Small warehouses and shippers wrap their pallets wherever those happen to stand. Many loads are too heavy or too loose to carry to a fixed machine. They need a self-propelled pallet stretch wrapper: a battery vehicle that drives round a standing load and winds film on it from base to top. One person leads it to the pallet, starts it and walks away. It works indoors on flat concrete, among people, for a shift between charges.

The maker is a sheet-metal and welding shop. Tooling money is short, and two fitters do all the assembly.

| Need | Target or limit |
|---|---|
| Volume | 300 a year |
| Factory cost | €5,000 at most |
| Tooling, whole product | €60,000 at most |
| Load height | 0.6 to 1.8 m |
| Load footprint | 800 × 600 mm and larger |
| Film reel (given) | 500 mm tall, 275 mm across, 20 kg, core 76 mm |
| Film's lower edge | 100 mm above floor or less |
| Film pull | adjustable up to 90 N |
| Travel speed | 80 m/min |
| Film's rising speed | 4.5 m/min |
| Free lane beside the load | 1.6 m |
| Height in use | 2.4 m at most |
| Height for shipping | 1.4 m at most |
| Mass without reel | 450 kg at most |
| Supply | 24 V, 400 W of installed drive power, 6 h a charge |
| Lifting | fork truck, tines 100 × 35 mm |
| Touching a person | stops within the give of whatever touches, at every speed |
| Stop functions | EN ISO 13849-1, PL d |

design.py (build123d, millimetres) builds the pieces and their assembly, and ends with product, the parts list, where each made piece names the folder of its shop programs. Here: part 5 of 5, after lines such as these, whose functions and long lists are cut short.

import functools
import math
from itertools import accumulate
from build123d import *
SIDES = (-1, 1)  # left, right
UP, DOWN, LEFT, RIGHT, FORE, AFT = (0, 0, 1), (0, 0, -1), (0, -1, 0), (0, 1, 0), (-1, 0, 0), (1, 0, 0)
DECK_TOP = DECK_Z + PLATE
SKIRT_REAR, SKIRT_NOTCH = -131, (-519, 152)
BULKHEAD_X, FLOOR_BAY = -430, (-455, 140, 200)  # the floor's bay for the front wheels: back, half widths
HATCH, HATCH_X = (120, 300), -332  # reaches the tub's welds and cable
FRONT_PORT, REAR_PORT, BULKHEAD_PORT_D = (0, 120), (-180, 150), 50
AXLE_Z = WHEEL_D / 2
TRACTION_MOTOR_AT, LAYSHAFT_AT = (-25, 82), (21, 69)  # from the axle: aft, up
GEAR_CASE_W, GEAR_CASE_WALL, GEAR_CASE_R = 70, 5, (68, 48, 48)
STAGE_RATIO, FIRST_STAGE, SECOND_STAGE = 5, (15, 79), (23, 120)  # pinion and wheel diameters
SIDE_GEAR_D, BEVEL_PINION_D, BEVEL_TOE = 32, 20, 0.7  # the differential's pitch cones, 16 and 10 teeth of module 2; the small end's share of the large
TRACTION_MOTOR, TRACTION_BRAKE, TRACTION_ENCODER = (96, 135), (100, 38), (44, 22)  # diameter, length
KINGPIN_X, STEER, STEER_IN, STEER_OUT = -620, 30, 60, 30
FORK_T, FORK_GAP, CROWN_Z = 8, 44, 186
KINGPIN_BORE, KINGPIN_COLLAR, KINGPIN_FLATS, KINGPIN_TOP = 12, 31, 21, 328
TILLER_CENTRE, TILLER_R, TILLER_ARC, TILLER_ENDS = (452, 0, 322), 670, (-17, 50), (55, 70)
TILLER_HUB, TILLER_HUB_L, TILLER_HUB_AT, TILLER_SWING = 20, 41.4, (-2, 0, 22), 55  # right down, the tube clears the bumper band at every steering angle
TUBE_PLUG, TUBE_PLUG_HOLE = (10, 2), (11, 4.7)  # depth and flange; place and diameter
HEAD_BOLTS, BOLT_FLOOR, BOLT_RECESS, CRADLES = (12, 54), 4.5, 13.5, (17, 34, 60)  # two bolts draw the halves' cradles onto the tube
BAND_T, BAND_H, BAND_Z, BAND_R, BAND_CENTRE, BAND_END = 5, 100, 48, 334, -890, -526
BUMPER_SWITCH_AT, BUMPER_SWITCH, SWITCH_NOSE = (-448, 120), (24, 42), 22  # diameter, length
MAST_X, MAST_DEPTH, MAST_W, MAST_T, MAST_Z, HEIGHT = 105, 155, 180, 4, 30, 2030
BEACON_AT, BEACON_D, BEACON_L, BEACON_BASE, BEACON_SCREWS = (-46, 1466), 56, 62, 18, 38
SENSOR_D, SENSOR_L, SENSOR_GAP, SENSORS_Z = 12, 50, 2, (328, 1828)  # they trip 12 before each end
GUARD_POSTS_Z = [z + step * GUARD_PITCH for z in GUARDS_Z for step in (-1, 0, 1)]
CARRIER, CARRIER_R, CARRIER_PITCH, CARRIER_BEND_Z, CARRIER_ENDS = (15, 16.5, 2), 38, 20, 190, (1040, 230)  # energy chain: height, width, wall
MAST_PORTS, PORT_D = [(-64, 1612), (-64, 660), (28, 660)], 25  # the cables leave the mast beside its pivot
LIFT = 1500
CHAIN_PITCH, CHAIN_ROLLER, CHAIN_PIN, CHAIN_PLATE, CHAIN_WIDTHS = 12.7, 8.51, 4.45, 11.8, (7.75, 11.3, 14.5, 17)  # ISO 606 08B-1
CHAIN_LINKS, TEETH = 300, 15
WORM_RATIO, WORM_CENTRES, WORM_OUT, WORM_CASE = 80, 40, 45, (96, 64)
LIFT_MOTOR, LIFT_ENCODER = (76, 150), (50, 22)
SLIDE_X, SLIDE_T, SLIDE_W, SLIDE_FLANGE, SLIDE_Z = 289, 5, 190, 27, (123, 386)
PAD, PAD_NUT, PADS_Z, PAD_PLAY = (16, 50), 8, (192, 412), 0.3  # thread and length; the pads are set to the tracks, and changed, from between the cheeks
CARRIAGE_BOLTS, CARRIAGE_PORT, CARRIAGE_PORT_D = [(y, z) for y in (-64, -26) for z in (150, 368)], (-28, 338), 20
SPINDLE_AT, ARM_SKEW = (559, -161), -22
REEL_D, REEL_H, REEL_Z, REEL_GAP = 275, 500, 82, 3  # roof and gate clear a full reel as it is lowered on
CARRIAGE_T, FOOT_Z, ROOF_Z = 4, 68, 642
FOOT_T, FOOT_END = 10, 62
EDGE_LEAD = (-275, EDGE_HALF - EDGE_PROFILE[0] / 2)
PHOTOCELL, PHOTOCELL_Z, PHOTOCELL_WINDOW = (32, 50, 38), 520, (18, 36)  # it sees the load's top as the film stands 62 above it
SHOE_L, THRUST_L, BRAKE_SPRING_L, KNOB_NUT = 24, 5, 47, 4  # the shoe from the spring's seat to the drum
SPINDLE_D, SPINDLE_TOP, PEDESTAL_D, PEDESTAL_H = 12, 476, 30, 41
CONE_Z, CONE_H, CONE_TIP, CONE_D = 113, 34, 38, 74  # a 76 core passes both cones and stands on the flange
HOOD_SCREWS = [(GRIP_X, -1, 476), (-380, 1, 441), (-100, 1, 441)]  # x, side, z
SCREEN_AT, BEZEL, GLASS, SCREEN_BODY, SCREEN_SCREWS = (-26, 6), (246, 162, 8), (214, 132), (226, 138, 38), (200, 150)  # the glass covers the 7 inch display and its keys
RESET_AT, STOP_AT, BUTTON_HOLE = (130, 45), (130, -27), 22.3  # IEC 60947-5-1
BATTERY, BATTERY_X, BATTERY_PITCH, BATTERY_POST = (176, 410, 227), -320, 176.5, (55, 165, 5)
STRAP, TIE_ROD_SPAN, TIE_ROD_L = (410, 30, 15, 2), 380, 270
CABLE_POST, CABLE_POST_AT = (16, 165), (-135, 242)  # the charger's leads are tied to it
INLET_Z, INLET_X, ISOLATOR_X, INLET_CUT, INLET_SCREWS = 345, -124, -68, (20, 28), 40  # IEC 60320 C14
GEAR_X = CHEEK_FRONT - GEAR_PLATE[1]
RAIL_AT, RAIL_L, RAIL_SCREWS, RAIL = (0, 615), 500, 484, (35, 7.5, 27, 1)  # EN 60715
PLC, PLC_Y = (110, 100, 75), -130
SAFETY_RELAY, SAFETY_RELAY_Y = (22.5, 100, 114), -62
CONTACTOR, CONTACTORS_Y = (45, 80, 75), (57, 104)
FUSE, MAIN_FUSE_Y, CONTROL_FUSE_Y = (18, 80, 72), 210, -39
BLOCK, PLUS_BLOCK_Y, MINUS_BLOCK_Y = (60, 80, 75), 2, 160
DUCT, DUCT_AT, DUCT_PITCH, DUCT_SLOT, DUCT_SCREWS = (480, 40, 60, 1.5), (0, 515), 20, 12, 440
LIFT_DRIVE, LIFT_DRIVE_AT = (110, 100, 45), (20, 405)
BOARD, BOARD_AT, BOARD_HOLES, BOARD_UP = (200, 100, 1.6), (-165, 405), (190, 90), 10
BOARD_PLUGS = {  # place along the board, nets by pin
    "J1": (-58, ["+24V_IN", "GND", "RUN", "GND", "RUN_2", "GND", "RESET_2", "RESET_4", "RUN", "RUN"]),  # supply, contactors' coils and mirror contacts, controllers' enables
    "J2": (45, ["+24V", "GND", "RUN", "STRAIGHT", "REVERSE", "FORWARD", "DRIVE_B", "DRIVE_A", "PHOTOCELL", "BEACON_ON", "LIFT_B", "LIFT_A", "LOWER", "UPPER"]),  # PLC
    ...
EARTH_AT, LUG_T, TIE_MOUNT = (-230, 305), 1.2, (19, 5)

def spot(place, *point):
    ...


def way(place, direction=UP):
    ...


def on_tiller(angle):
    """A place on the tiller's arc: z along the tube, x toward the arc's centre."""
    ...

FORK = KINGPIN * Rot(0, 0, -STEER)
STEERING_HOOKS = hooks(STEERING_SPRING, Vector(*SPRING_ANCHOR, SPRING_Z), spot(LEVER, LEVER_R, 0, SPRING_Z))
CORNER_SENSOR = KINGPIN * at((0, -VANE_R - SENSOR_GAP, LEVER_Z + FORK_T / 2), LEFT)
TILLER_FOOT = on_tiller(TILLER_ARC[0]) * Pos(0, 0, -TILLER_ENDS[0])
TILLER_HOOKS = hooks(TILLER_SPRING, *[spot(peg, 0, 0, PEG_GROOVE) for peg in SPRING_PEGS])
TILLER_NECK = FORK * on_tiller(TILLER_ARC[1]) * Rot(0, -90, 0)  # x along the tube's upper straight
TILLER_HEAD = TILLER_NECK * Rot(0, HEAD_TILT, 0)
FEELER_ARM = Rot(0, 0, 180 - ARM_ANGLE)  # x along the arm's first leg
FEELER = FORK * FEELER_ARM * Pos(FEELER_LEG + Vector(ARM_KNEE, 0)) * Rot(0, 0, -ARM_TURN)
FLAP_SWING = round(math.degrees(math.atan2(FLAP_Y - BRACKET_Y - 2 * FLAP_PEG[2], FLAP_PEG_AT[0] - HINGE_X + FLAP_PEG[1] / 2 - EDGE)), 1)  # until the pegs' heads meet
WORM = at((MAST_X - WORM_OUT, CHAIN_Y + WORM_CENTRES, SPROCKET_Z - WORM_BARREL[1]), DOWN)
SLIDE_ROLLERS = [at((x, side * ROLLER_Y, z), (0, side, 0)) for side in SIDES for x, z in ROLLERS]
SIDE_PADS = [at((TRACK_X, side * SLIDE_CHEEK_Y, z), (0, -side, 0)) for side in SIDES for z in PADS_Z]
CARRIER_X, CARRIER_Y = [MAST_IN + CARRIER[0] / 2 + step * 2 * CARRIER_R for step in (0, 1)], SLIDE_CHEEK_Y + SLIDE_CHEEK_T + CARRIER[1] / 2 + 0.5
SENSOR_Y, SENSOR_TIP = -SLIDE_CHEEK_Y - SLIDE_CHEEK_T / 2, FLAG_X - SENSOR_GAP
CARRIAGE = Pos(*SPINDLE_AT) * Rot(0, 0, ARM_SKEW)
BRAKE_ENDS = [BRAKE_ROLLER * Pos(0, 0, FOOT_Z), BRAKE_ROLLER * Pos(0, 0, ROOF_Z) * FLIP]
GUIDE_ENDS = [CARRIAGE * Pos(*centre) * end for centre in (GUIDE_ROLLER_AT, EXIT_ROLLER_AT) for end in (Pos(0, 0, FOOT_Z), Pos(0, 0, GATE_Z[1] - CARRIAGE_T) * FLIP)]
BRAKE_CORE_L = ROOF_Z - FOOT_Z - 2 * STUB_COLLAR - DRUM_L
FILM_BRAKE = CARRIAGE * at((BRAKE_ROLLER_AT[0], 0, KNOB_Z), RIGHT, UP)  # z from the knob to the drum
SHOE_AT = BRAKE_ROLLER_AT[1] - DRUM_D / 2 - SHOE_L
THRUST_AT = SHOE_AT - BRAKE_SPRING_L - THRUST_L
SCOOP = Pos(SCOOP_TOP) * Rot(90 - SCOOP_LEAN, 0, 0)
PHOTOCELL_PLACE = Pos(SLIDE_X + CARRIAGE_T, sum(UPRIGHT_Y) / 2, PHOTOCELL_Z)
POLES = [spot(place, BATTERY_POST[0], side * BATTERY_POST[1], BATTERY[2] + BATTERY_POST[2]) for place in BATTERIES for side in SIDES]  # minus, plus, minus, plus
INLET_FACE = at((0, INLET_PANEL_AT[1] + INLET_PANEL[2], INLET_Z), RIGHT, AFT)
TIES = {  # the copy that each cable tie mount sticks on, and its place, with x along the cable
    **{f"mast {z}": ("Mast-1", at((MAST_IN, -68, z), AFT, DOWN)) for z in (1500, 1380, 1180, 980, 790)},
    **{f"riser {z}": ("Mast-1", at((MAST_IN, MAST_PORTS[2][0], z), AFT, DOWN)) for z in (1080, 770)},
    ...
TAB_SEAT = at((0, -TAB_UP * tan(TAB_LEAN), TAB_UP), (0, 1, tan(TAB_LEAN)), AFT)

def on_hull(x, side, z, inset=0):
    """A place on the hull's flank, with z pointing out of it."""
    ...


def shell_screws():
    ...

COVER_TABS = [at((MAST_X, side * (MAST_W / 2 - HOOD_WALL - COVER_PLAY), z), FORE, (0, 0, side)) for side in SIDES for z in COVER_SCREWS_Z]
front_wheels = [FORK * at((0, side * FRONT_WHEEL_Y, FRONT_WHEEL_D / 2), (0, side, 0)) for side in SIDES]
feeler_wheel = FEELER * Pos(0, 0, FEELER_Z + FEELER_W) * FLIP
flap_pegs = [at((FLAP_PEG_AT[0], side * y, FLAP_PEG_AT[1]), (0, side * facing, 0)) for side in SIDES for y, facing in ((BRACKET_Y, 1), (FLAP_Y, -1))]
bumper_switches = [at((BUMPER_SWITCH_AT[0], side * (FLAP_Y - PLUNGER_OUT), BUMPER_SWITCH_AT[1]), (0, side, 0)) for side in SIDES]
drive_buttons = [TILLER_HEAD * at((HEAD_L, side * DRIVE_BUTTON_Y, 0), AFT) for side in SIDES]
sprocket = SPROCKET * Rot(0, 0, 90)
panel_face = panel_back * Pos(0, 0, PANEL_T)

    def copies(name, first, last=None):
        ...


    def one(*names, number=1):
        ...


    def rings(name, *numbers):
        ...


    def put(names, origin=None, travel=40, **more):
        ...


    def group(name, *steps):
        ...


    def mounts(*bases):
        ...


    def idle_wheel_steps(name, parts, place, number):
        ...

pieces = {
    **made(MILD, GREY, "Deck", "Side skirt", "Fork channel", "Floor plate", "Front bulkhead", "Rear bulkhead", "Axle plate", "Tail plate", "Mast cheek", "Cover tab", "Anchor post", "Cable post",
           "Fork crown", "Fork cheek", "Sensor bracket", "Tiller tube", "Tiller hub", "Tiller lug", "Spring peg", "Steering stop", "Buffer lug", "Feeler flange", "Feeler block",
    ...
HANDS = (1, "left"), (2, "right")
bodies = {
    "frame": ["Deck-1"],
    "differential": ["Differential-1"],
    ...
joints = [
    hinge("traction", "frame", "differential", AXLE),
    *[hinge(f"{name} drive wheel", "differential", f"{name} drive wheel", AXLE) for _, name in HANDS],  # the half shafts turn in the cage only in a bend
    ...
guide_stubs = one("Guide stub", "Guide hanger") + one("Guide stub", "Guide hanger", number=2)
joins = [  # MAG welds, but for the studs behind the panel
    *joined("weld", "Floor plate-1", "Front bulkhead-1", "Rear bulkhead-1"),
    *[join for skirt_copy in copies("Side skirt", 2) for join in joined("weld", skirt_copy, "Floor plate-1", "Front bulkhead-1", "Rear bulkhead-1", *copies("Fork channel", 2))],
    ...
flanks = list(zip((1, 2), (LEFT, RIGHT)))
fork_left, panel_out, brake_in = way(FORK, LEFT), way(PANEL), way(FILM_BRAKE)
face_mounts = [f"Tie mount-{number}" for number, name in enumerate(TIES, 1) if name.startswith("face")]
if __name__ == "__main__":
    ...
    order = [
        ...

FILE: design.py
        put(copies("Fork channel", 2), UP, 60), put(copies("Axle plate", 2), AFT), put("Tail plate-1", AFT, 50), put("Deck-1", UP), put(copies("Mast cheek", 2), AFT, 120),
        put(["Inlet panel-1", "Anchor post-1", "Cable post-1", "Sensor bracket-1"], UP), put(one("Steering stop", "Buffer lug"), DOWN),
        put(mounts("Deck-1") + copies("Edge trim", 2), UP), put("Bulkhead grommet-1", AFT), put(["Bulkhead grommet-2", "Steering buffer-1", *mounts("Front bulkhead-1")], FORE),
        put(copies("Shell tab", 8), UP), put(copies("Tab washer", 8), UP), put(copies("Tab screw", 8), UP),
        put(mounts("Rear bulkhead-1"), path=[(HATCH_X - SKIRT_REAR, 0, 0), (0, 0, 300)]),

        put([*one("Transaxle case", "Differential", "Layshaft", "Traction motor stator", "Traction motor rotor", "Traction brake", "Brake release lever", "Traction encoder"),
             *copies("Bevel pinion", 2), *copies("Half shaft", 2), *copies("Axle seal", 2), *rings("Axle", 1, 2)], DOWN, 260),
        put(copies("Axle shim", 2), DOWN, 160), put(copies("Wheel key", 2), AFT, 10),
        *[step for number, side in flanks for step in (put(copies("Axle bolt", 4 * number - 3, 4 * number), side), put(one("Drive wheel", "Drive tyre", number=number), side, 120),
                                                        put(f"Hub washer-{number}", side), put(f"Hub screw-{number}", side))],

        group("housing", put("Steering housing-1"), put(rings("Kingpin", 1), DOWN), put("Kingpin spacer-1", UP, 90), put(rings("Kingpin", 2), UP)),  # the press's pilot centres the spacer
        put("@housing", DOWN, 60), put(copies("Housing screw", 4), UP),
        group("feeler arm", put("Feeler arm-1"), put("Feeler flange-1", UP), put("Feeler block-1", way(FEELER, AFT))),
        group("fork", put("Fork crown-1"), put("Kingpin-1", UP), put(copies("Fork cheek", 2), DOWN), put("Front axle-1", fork_left, 150), put("Spring peg-1", way(FORK, AFT), 80),
              put("Tiller buffer-1", UP), put("Tiller stop-1", fork_left, 90), put("Tiller nut-2", -fork_left, 20),
              put(mounts("Fork cheek-1"), path=[-fork_left * 10, (0, 0, -100)])),
        put("@fork", DOWN, 150),
        group("lever", put("Steering lever-1"), put("Lever post-1", UP)),
        put("Kingpin shim-1", UP), put("@lever", UP, 50), put("Kingpin nut-1", UP), put("Kingpin nut-2", UP), put("Steering spring-1", UP),  # the nuts take 80 N m
        put("Corner sensor-1", LEFT), put("Sensor nut-3", LEFT),
        put("@feeler arm", way(FORK * FEELER_ARM, AFT), 120), put(copies("Feeler screw", 3), DOWN),
        *idle_wheel_steps("left front wheel", one("Front wheel", "Front tyre"), front_wheels[0], 1),
        *idle_wheel_steps("right front wheel", one("Front wheel", "Front tyre", number=2), front_wheels[1], 2),
        put("Feeler axle-1", UP, 200), put(copies("Feeler lock nut", 2), way(FEELER, AFT)), put(copies("Feeler clamp bolt", 2), way(FEELER, AFT)),
        *idle_wheel_steps("feeler wheel", one("Feeler wheel", "Feeler tyre"), feeler_wheel, 3),

        *[step for number, side in flanks for step in (
            group(f"flap {number}", put(f"Bumper flap-{number}"), put([f"Flap knuckle-{number}", f"Flap peg-{2 * number}"], -Vector(side)),
                  put(f"Flap bush-{2 * number - 1}", DOWN), put(f"Flap bush-{2 * number}", UP)),
            group(f"switch {number}", put(one("Bumper switch", "Switch plunger", number=number)), put(f"Switch nut-{2 * number - 1}", side)),
            group(f"bumper hinge {number}", put(f"Hinge block-{number}"), put(f"Switch bracket-{number}", -Vector(side)), put(f"Flap peg-{2 * number - 1}", side),
                  put(f"@switch {number}", -Vector(side)), put([f"Switch nut-{2 * number}", f"Bumper spring-{number}"], side), put(f"@flap {number}", side, 50), put(f"Flap pin-{number}", UP, 110)),
            put(f"@bumper hinge {number}", FORE, 150), put(copies("Block screw", 2 * number - 1, 2 * number), side))],
        put("Bumper band-1", DOWN, 120),
        *[step for number, side in flanks for step in (put(f"Bumper strip-{number}", side), put(copies("Band screw", 4 * number - 3, 4 * number), side))],

        *[group(f"slide roller {number}", put(f"Slide roller-{number}"), put(rings("Small", number), -way(place))) for number, place in enumerate(SLIDE_ROLLERS, 1)],
        *[group(f"side pad {number}", put(f"Side pad-{number}"), put(f"Pad lock nut-{number}", -way(place), PAD[1])) for number, place in enumerate(SIDE_PADS, 1)],
        group("slide", put("Slide plate-1"), put(["Chain cheek-1", "Cable cheek-1"], FORE), put(copies("Roller pin", 2), LEFT), put(copies("Roller pin", 3, 4), RIGHT), *map(put, mounts("Cable cheek-1"), (RIGHT, LEFT)),
              *[put(name, way(place)) for number, place in enumerate(SLIDE_ROLLERS, 1) for name in (f"@slide roller {number}", f"Pin washer-{number}", f"Pin screw-{number}")],
              *[put(f"@side pad {number}", path=[way(place) * 40, (-140, 0, 0)]) for number, place in enumerate(SIDE_PADS, 1)]),
        group("lower bridge", put("Buffer bridge-1"), put(copies("Rubber buffer", 2), UP)),
        group("upper bridge", put("Buffer bridge-2"), put(copies("Rubber buffer", 3, 4), DOWN)),
        group("mast", put("Mast-1"), put(copies("Nut pad", 2), RIGHT), put(copies("Nut pad", 3, 4), LEFT), put("Jack lug-1", AFT, 160), put("Head plate-1", UP),
              put(copies("Track", 2), AFT, 60), put(copies("Cover tab", 4) + face_mounts, FORE),
              put([mount for mount in mounts("Mast-1") if mount not in face_mounts], path=[(70, 0, 0), (0, 0, -HEIGHT)]),
              put(one("Worm gearbox case", "Worm wheel", "Lift motor stator", "Lift motor rotor", "Lift encoder"), FORE, 120), put(copies("Gearbox screw", 4), AFT),
              put("Sprocket key-1", LEFT, 10), put("Drive sprocket-1", AFT, 150), put("Sprocket set screw-1", path=[way(sprocket, RIGHT) * 40, (170, 0, 0)]),
              put("Idler stud-1", AFT, 160), put("Stud bolt-1", FORE, 70), put("Tension lock nut-1", UP), put("Chain tension screw-1", UP, 50),
              put(one("Idler sprocket", "Idler bearing inner"), AFT, 130), put("Stud washer-1", AFT), put("Stud nut-1", AFT),
              put(one("Beacon base", "Beacon lens"), FORE), put(copies("Beacon screw", 2), AFT),
              put(copies("Limit sensor", 2), FORE), put(copies("Sensor nut", 2), FORE, 50), put(copies("Grommet", len(MAST_PORTS)), FORE),
              put("@slide", DOWN, 400), put("Lift chain-1", in_place="threaded"),  # a connecting link closes the chain
              put("Chain clamp-1", path=[(0, 15, 0), (0, 0, 260), (170, 0, 0)]), put(copies("Clamp screw", 4), LEFT, 70),
              put(one("Energy chain", "Energy chain end"), DOWN, CARRIER_ENDS[0] + 50), put("Lug screw-1", path=[(20, 0, 0), (0, -20, 0), (150, 0, 0)]), put("Lug screw-2", path=[(0, 20, 0), (0, 0, 160), (0, -60, 0), (100, 0, 0)]),
              put(copies("Guard post", len(GUARD_POSTS_Z)), AFT, 160),
              put("Chain guard-1", DOWN, HEIGHT / 2), put("Chain guard-2", path=[(20, 0, 0), (0, 0, -150), (130, 0, 0)]), put(copies("Guard screw", len(GUARD_POSTS_Z)), AFT, 100),
              put("@lower bridge", AFT, 60), put("@upper bridge", AFT, 60), put(copies("Bridge screw", 4), AFT),
              put(copies("Bridge nut", 2), path=[(-12, 0, 0), (0, 0, -60)]), put(copies("Bridge nut", 3, 4), path=[(-12, 0, 0), (0, 0, 60)]),
              put("Mast cap-1", UP), put([*copies("Cap screw", 2), "Mast screw-1"], LEFT), put(copies("Cap screw", 3, 4), RIGHT), put("Lifting eye-1", UP)),
        *[put(mounts(f"Mast cheek-{number}"), -Vector(side)) for number, side in flanks],
        put("@mast", AFT, 200), put(copies("Mast shim", 4), AFT, 50), put(copies("Mast bolt", 2), LEFT), put(copies("Mast bolt", 3, 4), RIGHT),

        group("carriage frame", put("Foot plate-1"), put(["Carriage upright-1", "Spindle pedestal-1"], UP), put("Roof plate-1", UP),
              put("Safety edge-1", DOWN), put("Drag ring-1", UP, 50), put(mounts("Carriage upright-1"), AFT)),
        put("@carriage frame", AFT, 60), put(copies("Carriage screw", 4), AFT),
        *[put(f"Carriage nut-{number}", path=[(-12, 0, 0), (0, 0, 60 if number % 2 == 0 else -45)]) for number in range(1, 5)],
        put("Carriage grommet-1", AFT), put("Photocell-1", AFT, 60), put(copies("Photocell screw", 2), AFT),
        # Each roller bearing is first pressed onto its stub by the inner ring, then into its roller by the outer ring, so the balls never bear the press
        *[group(f"guide journal {number}", put(stub), put(rings("Guide", number), way(end))) for number, (stub, end) in enumerate(zip(guide_stubs, GUIDE_ENDS), 1)],
        *[group(name, put(f"Guide roller-{number}"), put(f"@guide journal {2 * number - 1}", DOWN), put(f"@guide journal {2 * number}", UP))
          for number, name in enumerate(("guide roller", "exit roller"), 1)],
        group("gate", put("Film gate-1"), put("Brake barrel-1", brake_in, 60), put("@guide roller", brake_in, 90), put("Thrust disc-1", brake_in, 90), put("Brake spring-1", brake_in, 90), put("Brake shoe-1", brake_in, 50), put("Brake lining-1", brake_in),
              put("Knob lock nut-1", -brake_in), put("Brake knob-1", -brake_in)),
        put("@gate", -brake_in, 120), put(copies("Gate spacer", 3), -brake_in, 60),
        *[group(f"brake journal {number}", put(f"Stub axle-{number}"), put(rings("Small", len(SLIDE_ROLLERS) + number), way(end))) for number, end in enumerate(BRAKE_ENDS, 1)],

        group("brake roller", put("Brake roller core-1"), put("Roller sleeve-1", DOWN, BRAKE_CORE_L + 10), put("Brake drum-1", UP), put("@brake journal 1", DOWN), put("@brake journal 2", UP)),
        put("@brake roller", brake_in, 80), put("@exit roller", brake_in), put("Stub spacer-1", brake_in),
        put(copies("Roller screw", 2) + copies("Stub screw", 2), DOWN, 35), put(copies("Roller screw", 3, 4) + copies("Stub screw", 3, 4), UP), put("Gate nut-1", UP), put("Gate nut-2", DOWN),
        put("Reel spindle-1", UP, 60), put("Spindle screw-1", DOWN, 25),
        *[put(name, UP, SPINDLE_TOP - CONE_Z + 10) for name in ("Lower cone-1", "Drag washer-1", "Drag spring-1", "Set collar-1", "Set collar-2")],
        put(copies("Collar set screw", 2), -brake_in), put("Upper cone-1", UP), put("End washer-1", UP), put("End screw-1", UP),

        group("control gear", put("Electrical plate-1"), put(["DIN rail-1", "Wiring duct-1", "Traction controller-1", "Lift controller-1", *copies("Standoff", 6), *mounts("Electrical plate-1")], FORE),
              put(copies("Rail screw", 3) + copies("Controller screw", 4) + copies("Duct screw", 2), FORE, 70),
              put(one("PLC", "Safety relay", "Main fuse", "Control fuse") + copies("Contactor", 2) + copies("Distribution block", 2), FORE), put("Interface board-1", FORE), put(copies("Board screw", 6), FORE)),
        put("@control gear", path=[(-15, 0, 0), (0, 0, 400)]), put(copies("Plate screw", 4), FORE),
        put("Charger-1", UP), put(copies("Charger screw", 2), UP), put("Mains inlet-1", RIGHT), put(copies("Inlet screw", 2), RIGHT),
        put("Main switch-1", RIGHT, 50), put("Ring nut-3", LEFT, 45), put("Earth lock washer-1", UP), put("Earth screw-1", UP), put("Duct lid-1", FORE),
        put("Battery tray-1", UP), put(copies("Tie rod", 2), UP), put(copies("Rod nut", 2), UP, TIE_ROD_L),
        put(copies("Battery", 2), UP), put("Battery strap-1", UP), put(mounts("Battery strap-1"), UP), put(copies("Rod nut", 3, 4), UP), put(copies("Pole bolt", 4), UP),

        group("shell", put("Shell-1"), *[put(f"Shell insert-{number}", way(on_hull(*screw)), 20) for number, screw in enumerate(HOOD_SCREWS, 1)]),
        put("@shell", path=[(0, 0, 600), (-400, 0, 0)]),
        *[put(f"Shell screw-{number}", way(place)) for number, place in enumerate(shell_screws(), 1)],
        group("panel", put("Panel plate-1"), put(copies("Weld stud", 4), -panel_out), put(one("Touchscreen", "Screen glass"), panel_out, 60), put(copies("Screen screw", 4) + mounts("Touchscreen-1"), -panel_out),
              put(one("Reset button", "Reset cap"), panel_out, 60), put(one("Emergency stop", "Emergency stop button"), panel_out, 60), put(copies("Ring nut", 2), -panel_out, 50)),
        group("hood", put("Hood-1"), put("Panel gasket-1", panel_out), put("@panel", panel_out, 90), put(copies("Panel washer", 4), -panel_out), put(copies("Panel nut", 4), -panel_out), put("Hole plug-1", way(SCOOP))),
        put("@hood", UP, 400),
        *[put(f"Hood screw-{number}", way(on_hull(*screw))) for number, screw in enumerate(HOOD_SCREWS, 1)],
        put("Head cover-1", FORE, 130),
        *[put(f"Cover screw-{number}", way(tab * TAB_SEAT)) for number, tab in enumerate(COVER_TABS, 1)],

        *[group(f"button {number}", put(f"Drive button-{number}"), put(f"Drive button nut-{number}", -way(place))) for number, place in enumerate(drive_buttons, 1)],
        group("tiller", put("Tiller tube-1"), put("Tiller hub-1", fork_left, 50), put("Tiller lug-1", way(FORK, AFT)), put("Spring peg-2", -fork_left), put("Tube plug-1", -way(FORK * TILLER_FOOT)),
              put("Tiller bush-1", fork_left), put("Tiller bush-2", -fork_left)),
        put("@tiller", way(FORK, FORE), 100), put("Tiller pin-1", fork_left, 90), put("Tiller nut-1", -fork_left, 25), put("Tiller spring-1", DOWN, 90),
        put("Lower head half-1", -way(TILLER_HEAD)), put("@button 1", way(TILLER_HEAD)), put("@button 2", way(TILLER_HEAD)),
        put("Upper head half-1", way(TILLER_HEAD)), put(copies("Grip screw", 2) + copies("Loop screw", 4) + copies("Head washer", 2), -way(TILLER_HEAD), 45),
        put(copies("Head washer", 3, 4), way(TILLER_HEAD)), put(copies("Head screw", 2), way(TILLER_HEAD), 60), put(copies("Head nut", 2), -way(TILLER_HEAD), 25),
    ]

    def terminal(copy, by, point, out, **more):
        return {"on": copy, "by": by, "at": point, "out": out, **more}

    def rail_terminal(copy, y, out, side=DOWN, by="ferrule", height=BLOCK[1], **more):
        return terminal(copy, by, (GEAR_X - out, y, RAIL_AT[1] + side[2] * height / 2), side, row=RIGHT, **more)

    def drive_terminal(copy, y, out, side=UP, by="ferrule", **more):
        return terminal(copy, by, (GEAR_X - out, y, LIFT_DRIVE_AT[1] + side[2] * LIFT_DRIVE[1] / 2), side, row=RIGHT, **more)

    def pole(number, out):
        return terminal(f"Battery-{(number + 1) // 2}", "ring M8", POLES[number - 1], out, row=UP)

    def plug(reference, **more):
        return {"board": "Interface board-1", "ref": reference, "keyed": "coding pins", **more}

    def ties(bundle, *names, **more):
        return {name: {"tie": f"Tie mount-{list(TIES).index(name) + 1}", "at": spot(TIES[name][1], 0, 0, TIE_MOUNT[1] + bundle / 2), "along": way(TIES[name][1], AFT), **more} for name in names}

    def post_tie(y, z):
        return {"post": {"tie": "Cable post-1", "at": (CABLE_POST_AT[0], y, z), "along": (-5, 0, -3)}}

    def breakout(point, along):
        return {"at": point, "along": along}

    def dressed(*via, **more):
        return {"via": list(via), "dressed": True, **more}

    def ducted(*via):
        return {**dressed(*via), "in": "Wiring duct-1"}

    def in_duct(out, *places, up=0):
        return [(GEAR_X - out, y, DUCT_AT[1] + up) for y in places]

    def tie_to_tie(names):
        return [names[0], *[part for a, b in zip(names, names[1:]) for part in (round((TIES[b][1].position - TIES[a][1].position).length), b)]]

    def cable(kind, reference, first, to, colours, amps=0.05):
        """A cable from a run of pins on one of the board's plugs."""
        cores = [[BOARD_PLUGS[reference][1][first + core - 1], str(first + core), str(core + 1), colour, amps] for core, colour in enumerate(colours)]
        return {"kind": f"{len(colours)}x{kind}", "from": "board", "to": to, "cores": cores}

    def link(name, start, length, finish, *points, after="Earth screw-1", laid=dressed, **conductors):
        return {"name": name, "after": after, "ends": {"a": start, "b": finish}, "runs": [laid("a", length, *points, "b")], **conductors}

    def power_lead(name, net, amps, *route, **more):
        return link(name, *route, wires=[[net, "a.1", "b.1", "6 mm2 black flex" if net == "GND" else "6 mm2 red flex", amps]], **more)

    def can_link(name, *route):
        return link(name, *route, laid=ducted, cables=[{"kind": "2x0.25 twisted pair cable", "from": "a", "to": "b", "cores": [["CAN_H", "1", "1", "white", 0.05], ["CAN_L", "2", "2", "brown", 0.05]]}])

    # Rails: BATTERY, two 12 V blocks in series, 30 A fuse, main switch; the charger (12 A) feeds it between fuse and switch.
    #   DRIVES, 24 V through two contactors in series: traction controller (15 A) to motor and spring brake, lift controller (6 A) to the lift motor.
    #   +24V, 2 A fuse: PLC, touchscreen, safety relay, contactor coils, beacon. +24V_S, 0.5 A fuse on the board: sensors, encoders, tiller buttons.
    # Emergency stop and bumper switches open both channels of the safety relay, and the carriage's safety edge shorts one to the other.
    # The relay drops both contactors and the controllers' enables, and breaks the brake's coil; it resets on the button's release, through the contactors' mirror contacts.
    # The first contactor's coil is fed through the charger's interlock, which opens on mains, so the robot can't drive off with its cord.
    # Limit sensors, corner sensor, encoders and buttons reach the PLC's inputs through the board; the PLC commands the controllers over CAN.
    # Without the corner sensor's signal, in a tight turn, the PLC holds the speed to 60 m a minute, and while wrapping it stops after 1.4 m of that. Elsewhere it holds 80.
    SENSOR, FOUR_CORES = ("brown", "blue", "black"), ("brown", "blue", "black", "white")
    THREADED = {"after": "Earth screw-1", "fitted_in_place": True}
    plus_block, minus_block = copies("Distribution block", 2)
    traction, lift = one("Traction controller", "Lift controller")
    switch_back, inlet_back = INLET_FACE.position.Y - 42, INLET_FACE.position.Y - 18
    plug_x, slant = GEAR_X - BOARD_UP - 5, Vector(-1, 0, 1).normalized()
    motor_side = Vector(TRACTION_MOTOR_AT[0], 0, AXLE_Z + TRACTION_MOTOR_AT[1])
    mast_ties, riser_ties, face_ties, deck_ties = ([name for name in TIES if name.startswith(word)] for word in ("mast", "riser", "face", "deck"))
    relay_rows = {f"row {number}": rail_terminal("Safety relay-1", SAFETY_RELAY_Y, 66 - 13 * number, by="pluggable 3.81 4", height=SAFETY_RELAY[1], keyed="coding pins") for number in range(1, 5)}
    hood_plug = {"by": "Micro-Fit 2x4", "at": (GEAR_X - 12, -258, 545), "row": RIGHT}
    panel_pins = [f"{end}.{pin}" for end, ways in (("supply", 2), ("stop", 4), ("reset", 2)) for pin in range(1, ways + 1)]
    tiller_foot = FORK * TILLER_FOOT * Pos(TUBE_PLUG_HOLE[0], 0, (TUBE_PLUG[0] - TUBE_PLUG[1]) / 2)
    # Ring lugs go on together with their bolts
    harnesses = [
        power_lead("Battery link", "MIDDLE", 22, pole(2, AFT), 269, pole(3, FORE), (-400, -165, 512), (BATTERY_X, -185, 512), (-240, -165, 512), after="Pole bolt-1"),
        power_lead("Battery plus", "BATTERY", 22, pole(4, AFT), 347, rail_terminal("Main fuse-1", MAIN_FUSE_Y, 35, UP), (-120, 165, 511), (-120, MAIN_FUSE_Y, 695), (GEAR_X - 35, MAIN_FUSE_Y, 695), after="Pole bolt-1"),
        {"name": "Battery minus", "after": "Pole bolt-1", "ends": {"a": pole(1, AFT), "b": rail_terminal(minus_block, 140, 35, UP)}, "holds": ties(4.8, "strap"),
         "runs": [dressed("a", 321, (-410, 165, 511), (-250, 0, 526), "strap", 356, (-165, 0, 526), (-90, 140, 695), (GEAR_X - 35, 140, 695), "b")], "wires": [["GND", "a.1", "b.1", "6 mm2 black flex", 22]]},
        power_lead("Switch feed", "FUSED", 22, rail_terminal("Main fuse-1", MAIN_FUSE_Y, 46), 283, terminal("Main switch-1", "ferrule", (ISOLATOR_X + 5, switch_back, INLET_Z), LEFT),
                   *in_duct(46, MAIN_FUSE_Y, 258), (ISOLATOR_X + 5, 258, 460), (ISOLATOR_X + 5, 258, INLET_Z)),
        power_lead("Switch return", "SWITCHED", 22, rail_terminal(plus_block, -10, 53), 505, terminal("Main switch-1", "ferrule", (ISOLATOR_X - 5, switch_back, INLET_Z), LEFT),
                   *in_duct(53, -10, 258), (ISOLATOR_X - 5, 258, 460), (ISOLATOR_X - 5, 258, INLET_Z), laid=ducted),
        power_lead("Contactor feed", "SWITCHED", 21, rail_terminal(plus_block, 10, 46), 138, rail_terminal("Contactor-1", 50, 46), *in_duct(46, 10, 50)),
        power_lead("Contactor link", "BETWEEN", 21, rail_terminal("Contactor-1", CONTACTORS_Y[0], 35, UP), 95, rail_terminal("Contactor-2", CONTACTORS_Y[1], 35, UP), *[(GEAR_X - 35, y, 690) for y in CONTACTORS_Y]),
        power_lead("Control feed", "SWITCHED", 2, rail_terminal(plus_block, 11, 35, UP), 98, rail_terminal("Control fuse-1", CONTROL_FUSE_Y, 35, UP), (GEAR_X - 35, 11, 690), (GEAR_X - 35, CONTROL_FUSE_Y, 690)),
        power_lead("Traction plus", "DRIVES", 15, rail_terminal("Contactor-2", 114, 22), 138, drive_terminal(traction, 154, 22), *in_duct(22, 114, 154)),
        power_lead("Traction minus", "GND", 15, rail_terminal(minus_block, 170, 22), 138, drive_terminal(traction, 210, 22), *in_duct(22, 170, 210)),
        power_lead("Lift plus", "DRIVES", 6, rail_terminal("Contactor-2", 94, 22), 162, drive_terminal(lift, 30, 22), *in_duct(22, 94, 30)),
        power_lead("Lift minus", "GND", 6, rail_terminal(minus_block, 170, 30), 218, drive_terminal(lift, 50, 30), *in_duct(30, 170, 50), laid=ducted),
        *[{"name": name, "after": "Earth screw-1", "ends": {"a": rail_terminal(copy, start, out), "b": terminal("Charger-1", "ferrule", (-300, y, 350), AFT)}, "holds": post_tie(y, 419),
           "runs": [dressed("a", length, *in_duct(out, start, turn, up=8), (-100, turn, 523), (-100, y, 440), "post", 179, (-250, y, 350), "b")], "wires": [[net, "a.1", "b.1", f"6 mm2 {colour} flex", 12]]}
          for name, net, colour, copy, start, out, turn, y, length in (("Charger plus", "FUSED", "red", "Main fuse-1", MAIN_FUSE_Y, 38, 275, 231.5, 299),
                                                                       ("Charger minus", "GND", "black", minus_block, 150, 30, 287, 252.5, 376))],
        can_link("Lift bus", rail_terminal("PLC-1", -90, 39, by="pluggable 3.81 2", height=PLC[1]), 156, drive_terminal(lift, -10, 39, by="pluggable 3.81 2"), *in_duct(39, -90, -10)),
        can_link("Traction bus", drive_terminal(lift, 70, 39, by="pluggable 3.81 2"), 166, drive_terminal(traction, 150, 39, by="pluggable 3.81 2"), *in_duct(39, 70, 150)),
        link("PLC signals", plug("J2"), 144, rail_terminal("PLC-1", -150, 16, by="pluggable 3.81 14", height=PLC[1]), *in_duct(16, -210, -150), laid=ducted,
             wires=[[net, f"a.{pin}", f"b.{pin}", "0.5 mm2 blue", 0.25] for pin, net in enumerate(BOARD_PLUGS["J2"][1], 1)]),
        {"name": "Safety relay", "after": "Earth screw-1", "ends": {"board": plug("J9"), **dict(list(relay_rows.items())[:3])}, "holds": {"fan": breakout(*in_duct(45, -110), RIGHT)},
         "runs": [dressed("board", 174, (GEAR_X - 62, -155, 409), (GEAR_X - 62, -152, 450), (GEAR_X - 45, -150, 485), *in_duct(45, -150), "fan"),
                  *[ducted("fan", length, (row["at"][0], -70, DUCT_AT[1]), (row["at"][0], -70, 540), name) for (name, row), length in zip(relay_rows.items(), (81, 81, 85))]],
         "wires": [[net, f"board.{pin + 1}", f"row {pin // 4 + 1}.{pin % 4 + 1}", "0.5 mm2 blue", 0.3] for pin, net in enumerate(BOARD_PLUGS["J9"][1])]},
        {"name": "Control supply", "after": "Earth screw-1",
         "ends": {"board": plug("J1"), "fuse": rail_terminal("Control fuse-1", CONTROL_FUSE_Y, 46), "minus": rail_terminal(minus_block, 170, 13),
                  **{f"coil {number}": rail_terminal(f"Contactor-{number}", y, 13, pitch=5) for number, y in ((1, 50), (2, 110))},
                  "lift": drive_terminal(lift, 10, 13), "traction": drive_terminal(traction, 190, 13), "charger": terminal("Charger-1", "pluggable 3.81 2", (-300, 252, 326), AFT, row=UP)},
         "holds": {**{name: breakout(*in_duct(13, y), RIGHT) for name, y in (("first", -75), ("second", -15), ("third", 80), ("fourth", 145))}, **post_tie(252, 395)},
         "runs": [ducted("board", 82, *in_duct(13, -110), "first"), ducted("first", 113, *in_duct(13, -60), *in_duct(46, -30), (GEAR_X - 46, -30, 542), "fuse"), ducted("first", 60, "second", 95, "third", 65, "fourth"),
                  *[ducted(start, length, *in_duct(13, y), end) for start, length, y, end in (("second", 78, 10, "lift"), ("second", 118, 50, "coil 1"),
                                                                                              ("third", 83, 110, "coil 2"), ("fourth", 77, 170, "minus"), ("fourth", 98, 190, "traction"))],
                  dressed("fourth", 392, *in_duct(13, 300), (-85, 300, DUCT_AT[1]), (-85, 252, 425), "post", 174, (-250, 252, 326), "charger", cover="sleeve")],
         "wires": [["+24V_IN", "fuse.1", "board.1", "1 mm2 red", 1.4], ["GND", "minus.1", "board.2", "1 mm2 black", 1.4],
                   *[[net, start, end, "0.5 mm2 black" if net == "GND" else "0.5 mm2 blue", 0.2] for net, start, end in (
                       ("RUN", "board.3", "charger.1"), ("COIL", "charger.2", "coil 1.1"), ("GND", "board.4", "coil 1.2"), ("RUN_2", "board.5", "coil 2.1"), ("GND", "board.6", "coil 2.2"),
                       ("RESET_2", "board.7", "coil 1.3"), ("RESET_3", "coil 1.4", "coil 2.3"), ("RESET_4", "coil 2.4", "board.8"), ("RUN", "board.9", "lift.1"), ("RUN", "board.10", "traction.1"))]]},
        {"name": "Mains", "after": "Earth screw-1",
         "ends": {"inlet": terminal("Mains inlet-1", "spade 4.8", (INLET_X, inlet_back, INLET_Z), LEFT, row=UP, pitch=8), "charger": terminal("Charger-1", "lead", (-300, 272, 320), AFT, row=UP, pitch=4),
                  "earth": terminal("Deck-1", "ring M5", (*EARTH_AT, DECK_TOP), LEFT, row=UP)},
         "holds": {"split": breakout((-175, 268, 320), FORE)},
         "runs": [dressed("inlet", 83, (INLET_X, 268, INLET_Z), "split", cover="sleeve"), dressed("split", 125, "charger", cover="sleeve"), dressed("split", 107, (-200, 262, 312), (EARTH_AT[0], 255, 280), "earth")],
         "wires": [["L", "inlet.1", "charger.1", "1 mm2 brown 600 V", 4], ["PE", "inlet.2", "charger.2", "1 mm2 green-yellow 600 V"], ["N", "inlet.3", "charger.3", "1 mm2 blue 600 V", 4],
                   ["PE", "inlet.2", "earth.1", "1 mm2 green-yellow 600 V"]]},
        link("Traction motor", terminal("Traction motor stator-1", "lead", motor_side + (0, 156, 0) + slant * TRACTION_MOTOR[0] / 2, slant, row=RIGHT, pitch=6), 153,
             drive_terminal(traction, 150, 32, DOWN, pitch=12), (-78, 156, 260), (-78, 156, 296), (GEAR_X - 32, 150, 312),
             wires=[["TRACTION_A", "a.1", "b.1", "4 mm2 red flex", 15], ["TRACTION_B", "a.2", "b.2", "4 mm2 black flex", 15]]),
        {"name": "Brake", "after": "Earth screw-1",
         "ends": {"coil": terminal("Traction brake-1", "lead", motor_side + (0, 186, 0) + slant * TRACTION_BRAKE[0] / 2, slant, row=RIGHT, pitch=3),
                  "controller": drive_terminal(traction, 210, 32, DOWN, "pluggable 3.81 2"), "relay": relay_rows["row 4"]},
         "holds": {"split": breakout((-76, 186, 292), UP), **ties(4.7, "drives")},
         "runs": [dressed("coil", 56, (-76, 186, 258), "split"), dressed("split", 100, (-76, 186, 310), (GEAR_X - 32, 210, 318), "controller"),
                  dressed("split", 255, (-76, 186, 335), (-50, 90, 345), (GEAR_X - 7, 90, 400), "drives"), ducted("drives", 271, *in_duct(7, 90, -70, up=-10), (GEAR_X - 14, -70, 540), "relay")],
         "wires": [["BRAKE_A", "controller.1", "relay.1", "0.75 mm2 blue", 1], ["BRAKE_C", "relay.2", "coil.1", "0.75 mm2 blue", 1], ["BRAKE_B", "coil.2", "controller.2", "0.75 mm2 white", 1]]},
        {"name": "Traction encoder", "after": "Earth screw-1",
         "ends": {"board": plug("J6"), "encoder": terminal("Traction encoder-1", "lead", motor_side + (0, -GEAR_CASE_W / 2 - TRACTION_ENCODER[1], 0), LEFT)},
         "runs": [["encoder", 255, (-35, -110, 212), (-72, -152, 268), (-40, -175, 312), "board"]],
         "cables": [cable("0.25 screened cable", "J6", 1, "encoder", FOUR_CORES)]},
        {"name": "Bumper", "after": "Block screw-4",
         "ends": {"board": plug("J7", **THREADED),
                  **{name: terminal(f"Bumper switch-{number}", "M12 4", spot(place, 0, 0, -BUMPER_SWITCH[1]), -way(place)) for (number, name), place in zip(HANDS, bumper_switches)}},
         "holds": {**ties(5.2, "left bay", "right bay"), **ties(9, "tub"), "join": breakout((-375, *FRONT_PORT), AFT)},
         "runs": [*[[name, 100, f"{name} bay", 175, (BULKHEAD_X - 20, side * 35, FRONT_PORT[1]), (BULKHEAD_X + 5, side * 8, FRONT_PORT[1]), "join"] for (_, name), side in zip(HANDS, SIDES)],
                  {"via": ["join", 280, (-200, 0, 145), "tub", 410, (-180, -140, 150), (SKIRT_REAR - 5, *REAR_PORT), (-85, -184, 190), (-76, -188, 268), (-40, -200, 312), "board"], "cover": "ties"}],
         "cables": [cable("0.34 cable", "J7", 1, "left", FOUR_CORES), cable("0.34 cable", "J7", 5, "right", FOUR_CORES)]},
        {"name": "Mast", "after": "Grommet-1",
         "ends": {"board": plug("J4", **THREADED), "controller": drive_terminal(lift, 0, 30, DOWN, pitch=10, **THREADED),
                  "motor": terminal("Lift motor stator-1", "lead", WORM.position + (0, -LIFT_MOTOR[0] / 2, -115), LEFT),
                  "encoder": terminal("Lift encoder-1", "lead", WORM.position + (0, -LIFT_ENCODER[0] / 2, -160), LEFT),
                  "beacon": terminal("Beacon base-1", "screw", (MAST_X, *BEACON_AT), AFT, row=RIGHT, pitch=2.5),
                  **{name: terminal(f"Limit sensor-{number}", "lead", (SENSOR_TIP - SENSOR_L, SENSOR_Y, z), FORE) for number, (name, z) in enumerate(zip(("lower", "upper"), SENSORS_Z), 1)}},
         "holds": {**ties(12.4, *mast_ties), **ties(4.4, *face_ties), "head": breakout((58, -56, 1675), DOWN), "lamp": breakout((120, -68, 1420), DOWN),
                   **ties(13, "left pivot", after="Mast bolt-4"), "hinge": breakout((55, -78, 505), DOWN), "foot": breakout((55, -78, 380), DOWN)},
         "runs": [["upper", 175, (45, -50, 1800), "head"], ["motor", 120, (60, -45, 1745), "head"], ["encoder", 80, "head"],
                  {"via": ["head", 220, (107, *MAST_PORTS[0]), (140, -66, 1570), mast_ties[0], 80, "lamp"], "cover": "ties"},
                  dressed("beacon", 62, (117, *BEACON_AT), (117, -62, 1445), "lamp"),
                  {"via": ["lamp", 40, *tie_to_tie(mast_ties[1:]), 380, (140, -66, 702), (107, *MAST_PORTS[1]), (45, -50, 620), "hinge", 35, "left pivot", 90, "foot"], "cover": "ties"},
                  ["lower", 160, (45, -42, 355), *tie_to_tie(face_ties), 240, (75, -22, 665), (45, -35, 610), "hinge"],
                  ["foot", 215, (45, -60, 310), (10, -35, 293), (-20, -8, 315), "controller"],
                  {"via": ["foot", 200, (55, -82, 320), (24, -90, 288), (plug_x - 3, -97, 315), "board"], "cover": "sleeve"}],  # it passes the cheek's edge
         "wires": [["+24V", "board.11", "beacon.1", "0.5 mm2 red", 0.1], ["BEACON", "board.12", "beacon.2", "0.5 mm2 black", 0.1]],
         "cables": [cable("0.25 cable", "J4", 1, "upper", SENSOR), cable("0.25 cable", "J4", 4, "lower", SENSOR), cable("0.25 screened cable", "J4", 7, "encoder", FOUR_CORES),
                    {"kind": "2x1.5 cable", "from": "controller", "to": "motor", "cores": [["HOIST_A", "1", "1", "red", 6], ["HOIST_B", "2", "2", "black", 6]]}]},
        {"name": "Photocell", "after": "Lug screw-2",
         "ends": {"board": plug("J5", **THREADED), "cell": terminal("Photocell-1", "screw", spot(PHOTOCELL_PLACE, PHOTOCELL[0] / 4, 0, -PHOTOCELL[2] / 2), DOWN, after="Photocell screw-1"),
                  "edge": terminal("Safety edge-1", "lead", spot(CARRIAGE, *EDGE_LEAD, FOOT_Z - FOOT_T), UP, after="Carriage grommet-1")},
         "holds": {**ties(7.4, "cheek", "slide", "loop", *riser_ties), **ties(7.4, "right pivot", "cross", after="Earth screw-1"), **ties(4.3, "upright", "photocell", after="Carriage grommet-1"),
                   "behind": breakout((276, *CARRIAGE_PORT), FORE)},
         "runs": [["cell", 85, "photocell", 120, (312, -42, 370), (308, -34, 345), (SLIDE_X + 2, CARRIAGE_PORT[0] - 2, CARRIAGE_PORT[1]), "behind"],
                  ["edge", 160, "upright", 175, (305, -14, 275), (308, -14, 310), (316, -19, 330), (SLIDE_X + 2, CARRIAGE_PORT[0] + 2, CARRIAGE_PORT[1]), "behind"],
                  ["behind", 100, (258, -10, 336), (262, 20, 330), "cheek", 110, (204, 36, 325), (192, 52, 318), (CARRIER_X[1], 60, 295), "slide"],
                  {"via": ["slide", round(TIES["slide"][1].position.Z + TIES["loop"][1].position.Z - 2 * CARRIER_BEND_Z + math.pi * CARRIER_R), "loop"], "chain": True},
                  ["loop", 115, (120, 45, 1118), *tie_to_tie(riser_ties), 395, (135, 28, 695), (107, *MAST_PORTS[2]), (45, 40, 620), "right pivot",
                   360, (50, 70, 330), (-10, 25, 287), "cross", 125, (-35, -135, 298), "board"]],
         "cables": [cable("0.25 robot cable", "J5", 1, "cell", SENSOR), cable("0.14 robot cable", "J5", 4, "edge", FOUR_CORES)]},
        {"name": "Tiller", "after": "Earth screw-1",
         "ends": {"board": plug("J8", **THREADED), "strip": {"by": "strip", "body": "tiller", "at": spot(TILLER_NECK, TILLER_ENDS[1] + 10, 0, 0), "along": way(TILLER_NECK, AFT)},
                  "corner": terminal("Corner sensor-1", "lead", spot(CORNER_SENSOR, 0, 0, SENSOR_L), LEFT),
                  **{name: terminal(f"Drive button-{number}", "solder", spot(place, 0, 0, -24), -way(place), row=way(TILLER_HEAD), pitch=6) for number, (name, place) in enumerate(zip(("forward", "reverse"), drive_buttons), 1)}},
         "holds": {**ties(4.8, "fork"), **ties(7.8, *deck_ties), "nose": breakout((-455, -240, DECK_TOP + 10), AFT),
                   "plug": {"by": "Tube plug-1", "at": tiller_foot.position, "along": way(tiller_foot), "after": "Tiller nut-1"}},
         "runs": [["forward", 135, "strip"], ["reverse", 135, "strip"],
                  ["strip", 945, *[spot(TILLER_NECK, x, 9, 0) for x in HEAD_BOLTS[::-1]], *[spot(FORK * on_tiller(angle), 6, 0, 0) for angle in range(TILLER_ARC[1], TILLER_ARC[0], -15)],
                   "plug", 204, spot(FORK, -140, 0, 45), spot(FORK, -70, -12, 70), "fork", 725, spot(FORK, -48, -14, 150), spot(FORK, -12, -4, 162), (KINGPIN_X, 0, CROWN_Z), (KINGPIN_X, 0, KINGPIN_TOP + 10),
                   (-600, -60, 420), (-530, -220, 400), (-505, -240, 305), "nose"],
                  ["corner", 260, (-605, -160, 290), (-520, -232, 284), "nose"], ["nose", 35, *tie_to_tie(deck_ties), 135, (-35, -240, 295), "board"]],
         "wires": [[net, f"strip.{pin}", f"{button}.{2 - pin % 2}", f"0.25 mm2 {colour}", 0.05]
                   for pin, (net, button, colour) in enumerate(zip(BOARD_PLUGS["J8"][1], ("forward", "forward", "reverse", "reverse"), FOUR_CORES), 1)],
         "cables": [cable("0.25 robot cable", "J8", 1, "strip", FOUR_CORES), cable("0.25 cable", "J8", 5, "corner", SENSOR)]},
        {"name": "Panel feed", "after": "Earth screw-1", "ends": {"board": plug("J3"), "socket": {**hood_plug, "out": DOWN, "mates": "Panel.plug"}}, "holds": ties(7, "plate"),
         "runs": [["board", 170, (-50, -235, 400), (-30, -255, 450), "plate", 50, "socket"]],
         "wires": [[net, f"board.{pin}", f"socket.{pin}", "0.5 mm2 blue flex", 0.3] for pin, net in enumerate(BOARD_PLUGS["J3"][1], 1)]},
        # The hood's two leads let it rise 500, clear of the shell, where their plugs are in reach
        {"name": "Panel", "after": "Pole bolt-1",
         "ends": {"plug": {**hood_plug, "out": UP, "mates": "Panel feed.socket"}, "supply": terminal("Touchscreen-1", "pluggable 3.81 2", spot(panel_face, 60, 0, -SCREEN_BODY[2]), -panel_out, row=AFT),
                  **{name: terminal(copy, "ferrule", spot(panel_face, *place, -42), -panel_out, row=AFT, pitch=5) for name, copy, place in (("stop", "Emergency stop-1", STOP_AT), ("reset", "Reset button-1", RESET_AT))}},
         "holds": {**ties(8, "screen"), "fan": breakout(spot(panel_face, 15, -45, -50), AFT)},
         "runs": [{"via": ["plug", 750, (-45, -275, 590), (-110, -280, 480), (-190, -275, 380), (-290, -260, 430), (-300, -245, 570), (-250, -243, 640), "screen", 36, "fan"], "cover": "spiral"},
                  ["fan", 75, "supply"], ["fan", 135, "stop"], ["fan", 175, "reset"]],
         "wires": [[net, f"plug.{pin}", end, "0.5 mm2 blue flex", 0.3] for pin, (net, end) in enumerate(zip(BOARD_PLUGS["J3"][1], panel_pins), 1)]},
        {"name": "Screen data", "after": "Pole bolt-1",
         "ends": {"plc": terminal("PLC-1", "RJ45", (GEAR_X - PLC[2], -100, RAIL_AT[1] - 15), FORE, row=RIGHT), "screen": terminal("Touchscreen-1", "RJ45", spot(panel_face, -90, 20, -SCREEN_BODY[2]), -panel_out, row=AFT)},
         "runs": [["plc", 750, (-170, -80, 590), (-260, 70, 570), (-390, 90, 560), (-430, -20, 565), (-320, -100, 590), "screen"]],
         "cables": [{"kind": "Cat6", "d": 5, "from": "plc", "to": "screen"}]},
    ]

    product = {
        "name": "Self-propelled pallet stretch wrapper robot",
        "yearly": 300,
        "pieces": pieces,
        "bodies": bodies,
        "joins": joins,
        "joints": joints,
        "stops": [
            {"joint": "steering", "at": STEER_IN - STEER, "between": ["Feeler arm-1", "Steering buffer-1"]},
            {"joint": "steering", "at": -STEER_OUT - STEER, "between": ["Fork crown-1", "Steering stop-1"]},
            {"joint": "tiller", "at": 0, "between": ["Tiller tube-1", "Tiller buffer-1"]},
            {"joint": "tiller", "at": TILLER_SWING, "between": ["Tiller lug-1", "Tiller stop-1"]},
            *[{"joint": f"{name} flap", "at": end, "between": [f"Flap peg-{2 * number}", stop]}
              for number, name in HANDS for end, stop in ((0, f"Side skirt-{number}"), (FLAP_SWING, f"Flap peg-{2 * number - 1}"))],
        ],
        "couples": [  # the wheels inside the bought gearboxes are drawn without teeth
            # Through the bevel pinions, what one drive wheel gains on the cage the other loses
            *[{"follows": f"bevel pinion {number}", "drive": "left drive wheel", "ratio": -SIDE_GEAR_D / BEVEL_PINION_D, "between": [f"Bevel pinion-{number}", "Half shaft-1"], "unit": True} for number in (1, 2)],
            {"follows": "right drive wheel", "drive": "bevel pinion 1", "ratio": BEVEL_PINION_D / SIDE_GEAR_D, "between": ["Half shaft-2", "Bevel pinion-1"], "unit": True},
            {"follows": "layshaft", "drive": "traction", "ratio": -STAGE_RATIO, "between": ["Layshaft-1", "Differential-1"], "unit": True},
            {"follows": "traction rotor", "drive": "layshaft", "ratio": -STAGE_RATIO, "between": ["Traction motor rotor-1", "Layshaft-1"], "unit": True},
            {"follows": "sprocket", "drive": "lift", "ratio": 360 / (TEETH * CHAIN_PITCH), "between": ["Drive sprocket-1", "Chain clamp-1"], "belt": "Lift chain-1"},
            {"follows": "idler", "drive": "sprocket", "between": ["Idler sprocket-1", "Drive sprocket-1"], "belt": "Lift chain-1"},
            {"follows": "lift rotor", "drive": "sprocket", "ratio": WORM_RATIO, "between": ["Lift motor rotor-1", "Worm wheel-1"], "unit": True},
        ],
        "followers": [{"joint": name, "between": one("Switch plunger", "Bumper flap", number=number), "toward": -1} for number, name in enumerate(("left plunger", "right plunger"), 1)]
                     + [{"joint": "thrust disc", "between": ["Thrust disc-1", "Brake knob-1"], "toward": -1}],
        "springs": [
            {"copy": "Steering spring-1", "from": ["frame", STEERING_HOOKS[0]], "to": ["fork", STEERING_HOOKS[1]]},
            {"copy": "Tiller spring-1", "from": ["fork", TILLER_HOOKS[0]], "to": ["tiller", TILLER_HOOKS[1]]},
            *[{"copy": f"Bumper spring-{number}", "from": ["frame", flap_pegs[2 * number - 2].position], "to": [f"{name} flap", flap_pegs[2 * number - 1].position]} for number, name in HANDS],
            {"copy": "Bumper band-1", **{end: [f"{name} flap", [BAND_END, side * (BAND_R - BAND_T / 2), BAND_Z + BAND_H / 2]] for end, (_, name), side in zip(("from", "to"), HANDS, SIDES)}},
            {"copy": "Brake spring-1", "from": ["carriage", spot(FILM_BRAKE, 0, 0, SHOE_AT)], "to": ["thrust disc", spot(FILM_BRAKE, 0, 0, THRUST_AT + THRUST_L)]},
        ],
        "drives": [
            {"joint": "traction", "by": one("Traction motor stator", "Traction motor rotor"), "rated": 22, "peak": 60, "speed": 690, "brake": True},  # both wheels; 90 m a minute
            {"joint": "lift", "by": one("Lift motor stator", "Lift motor rotor"), "rated": 520, "peak": 1100, "speed": 90},  # 5.4 m a minute
        ],
        "tools": [{"on": "Reel spindle-1", "at": [*SPINDLE_AT, REEL_Z + REEL_H / 2], "payload_kg": 20}],
        "rolls": {"along": FORE, "driven_by": "traction", "wheels": [["traction", tyre] for tyre in copies("Drive tyre", 2)]},
        "carries": [{"on": ["Lower cone-1"], "newtons": 200}],
        "harnesses": harnesses,
        "order": order,
        "show": [
            {"move": {"steering": -STEER}, "seconds": 1},
            {"move": {"traction": 540, "lift": LIFT, "left front wheel": 750, "right front wheel": 750, "feeler wheel": 420, "reel": -360, "upper cone": -360,
                      "brake roller": 1440, "guide roller": -2880, "exit roller": -2880}, "seconds": 3},
            {"move": {"traction": 900, "lift": 0, "steering": 20, "left front wheel": 1250, "right front wheel": 1250, "feeler wheel": 700, "reel": -720, "upper cone": -720,
                      "brake roller": 2880, "guide roller": -5760, "exit roller": -5760}, "seconds": 2.5},
            {"move": {"steering": 0, "tiller": 45}, "seconds": 1},
        ],
        "spec": {"size": [1830, 1420, 2030], "grams": 380000, "volts": 24, "watts": 400, "run_hours": 6},
    }
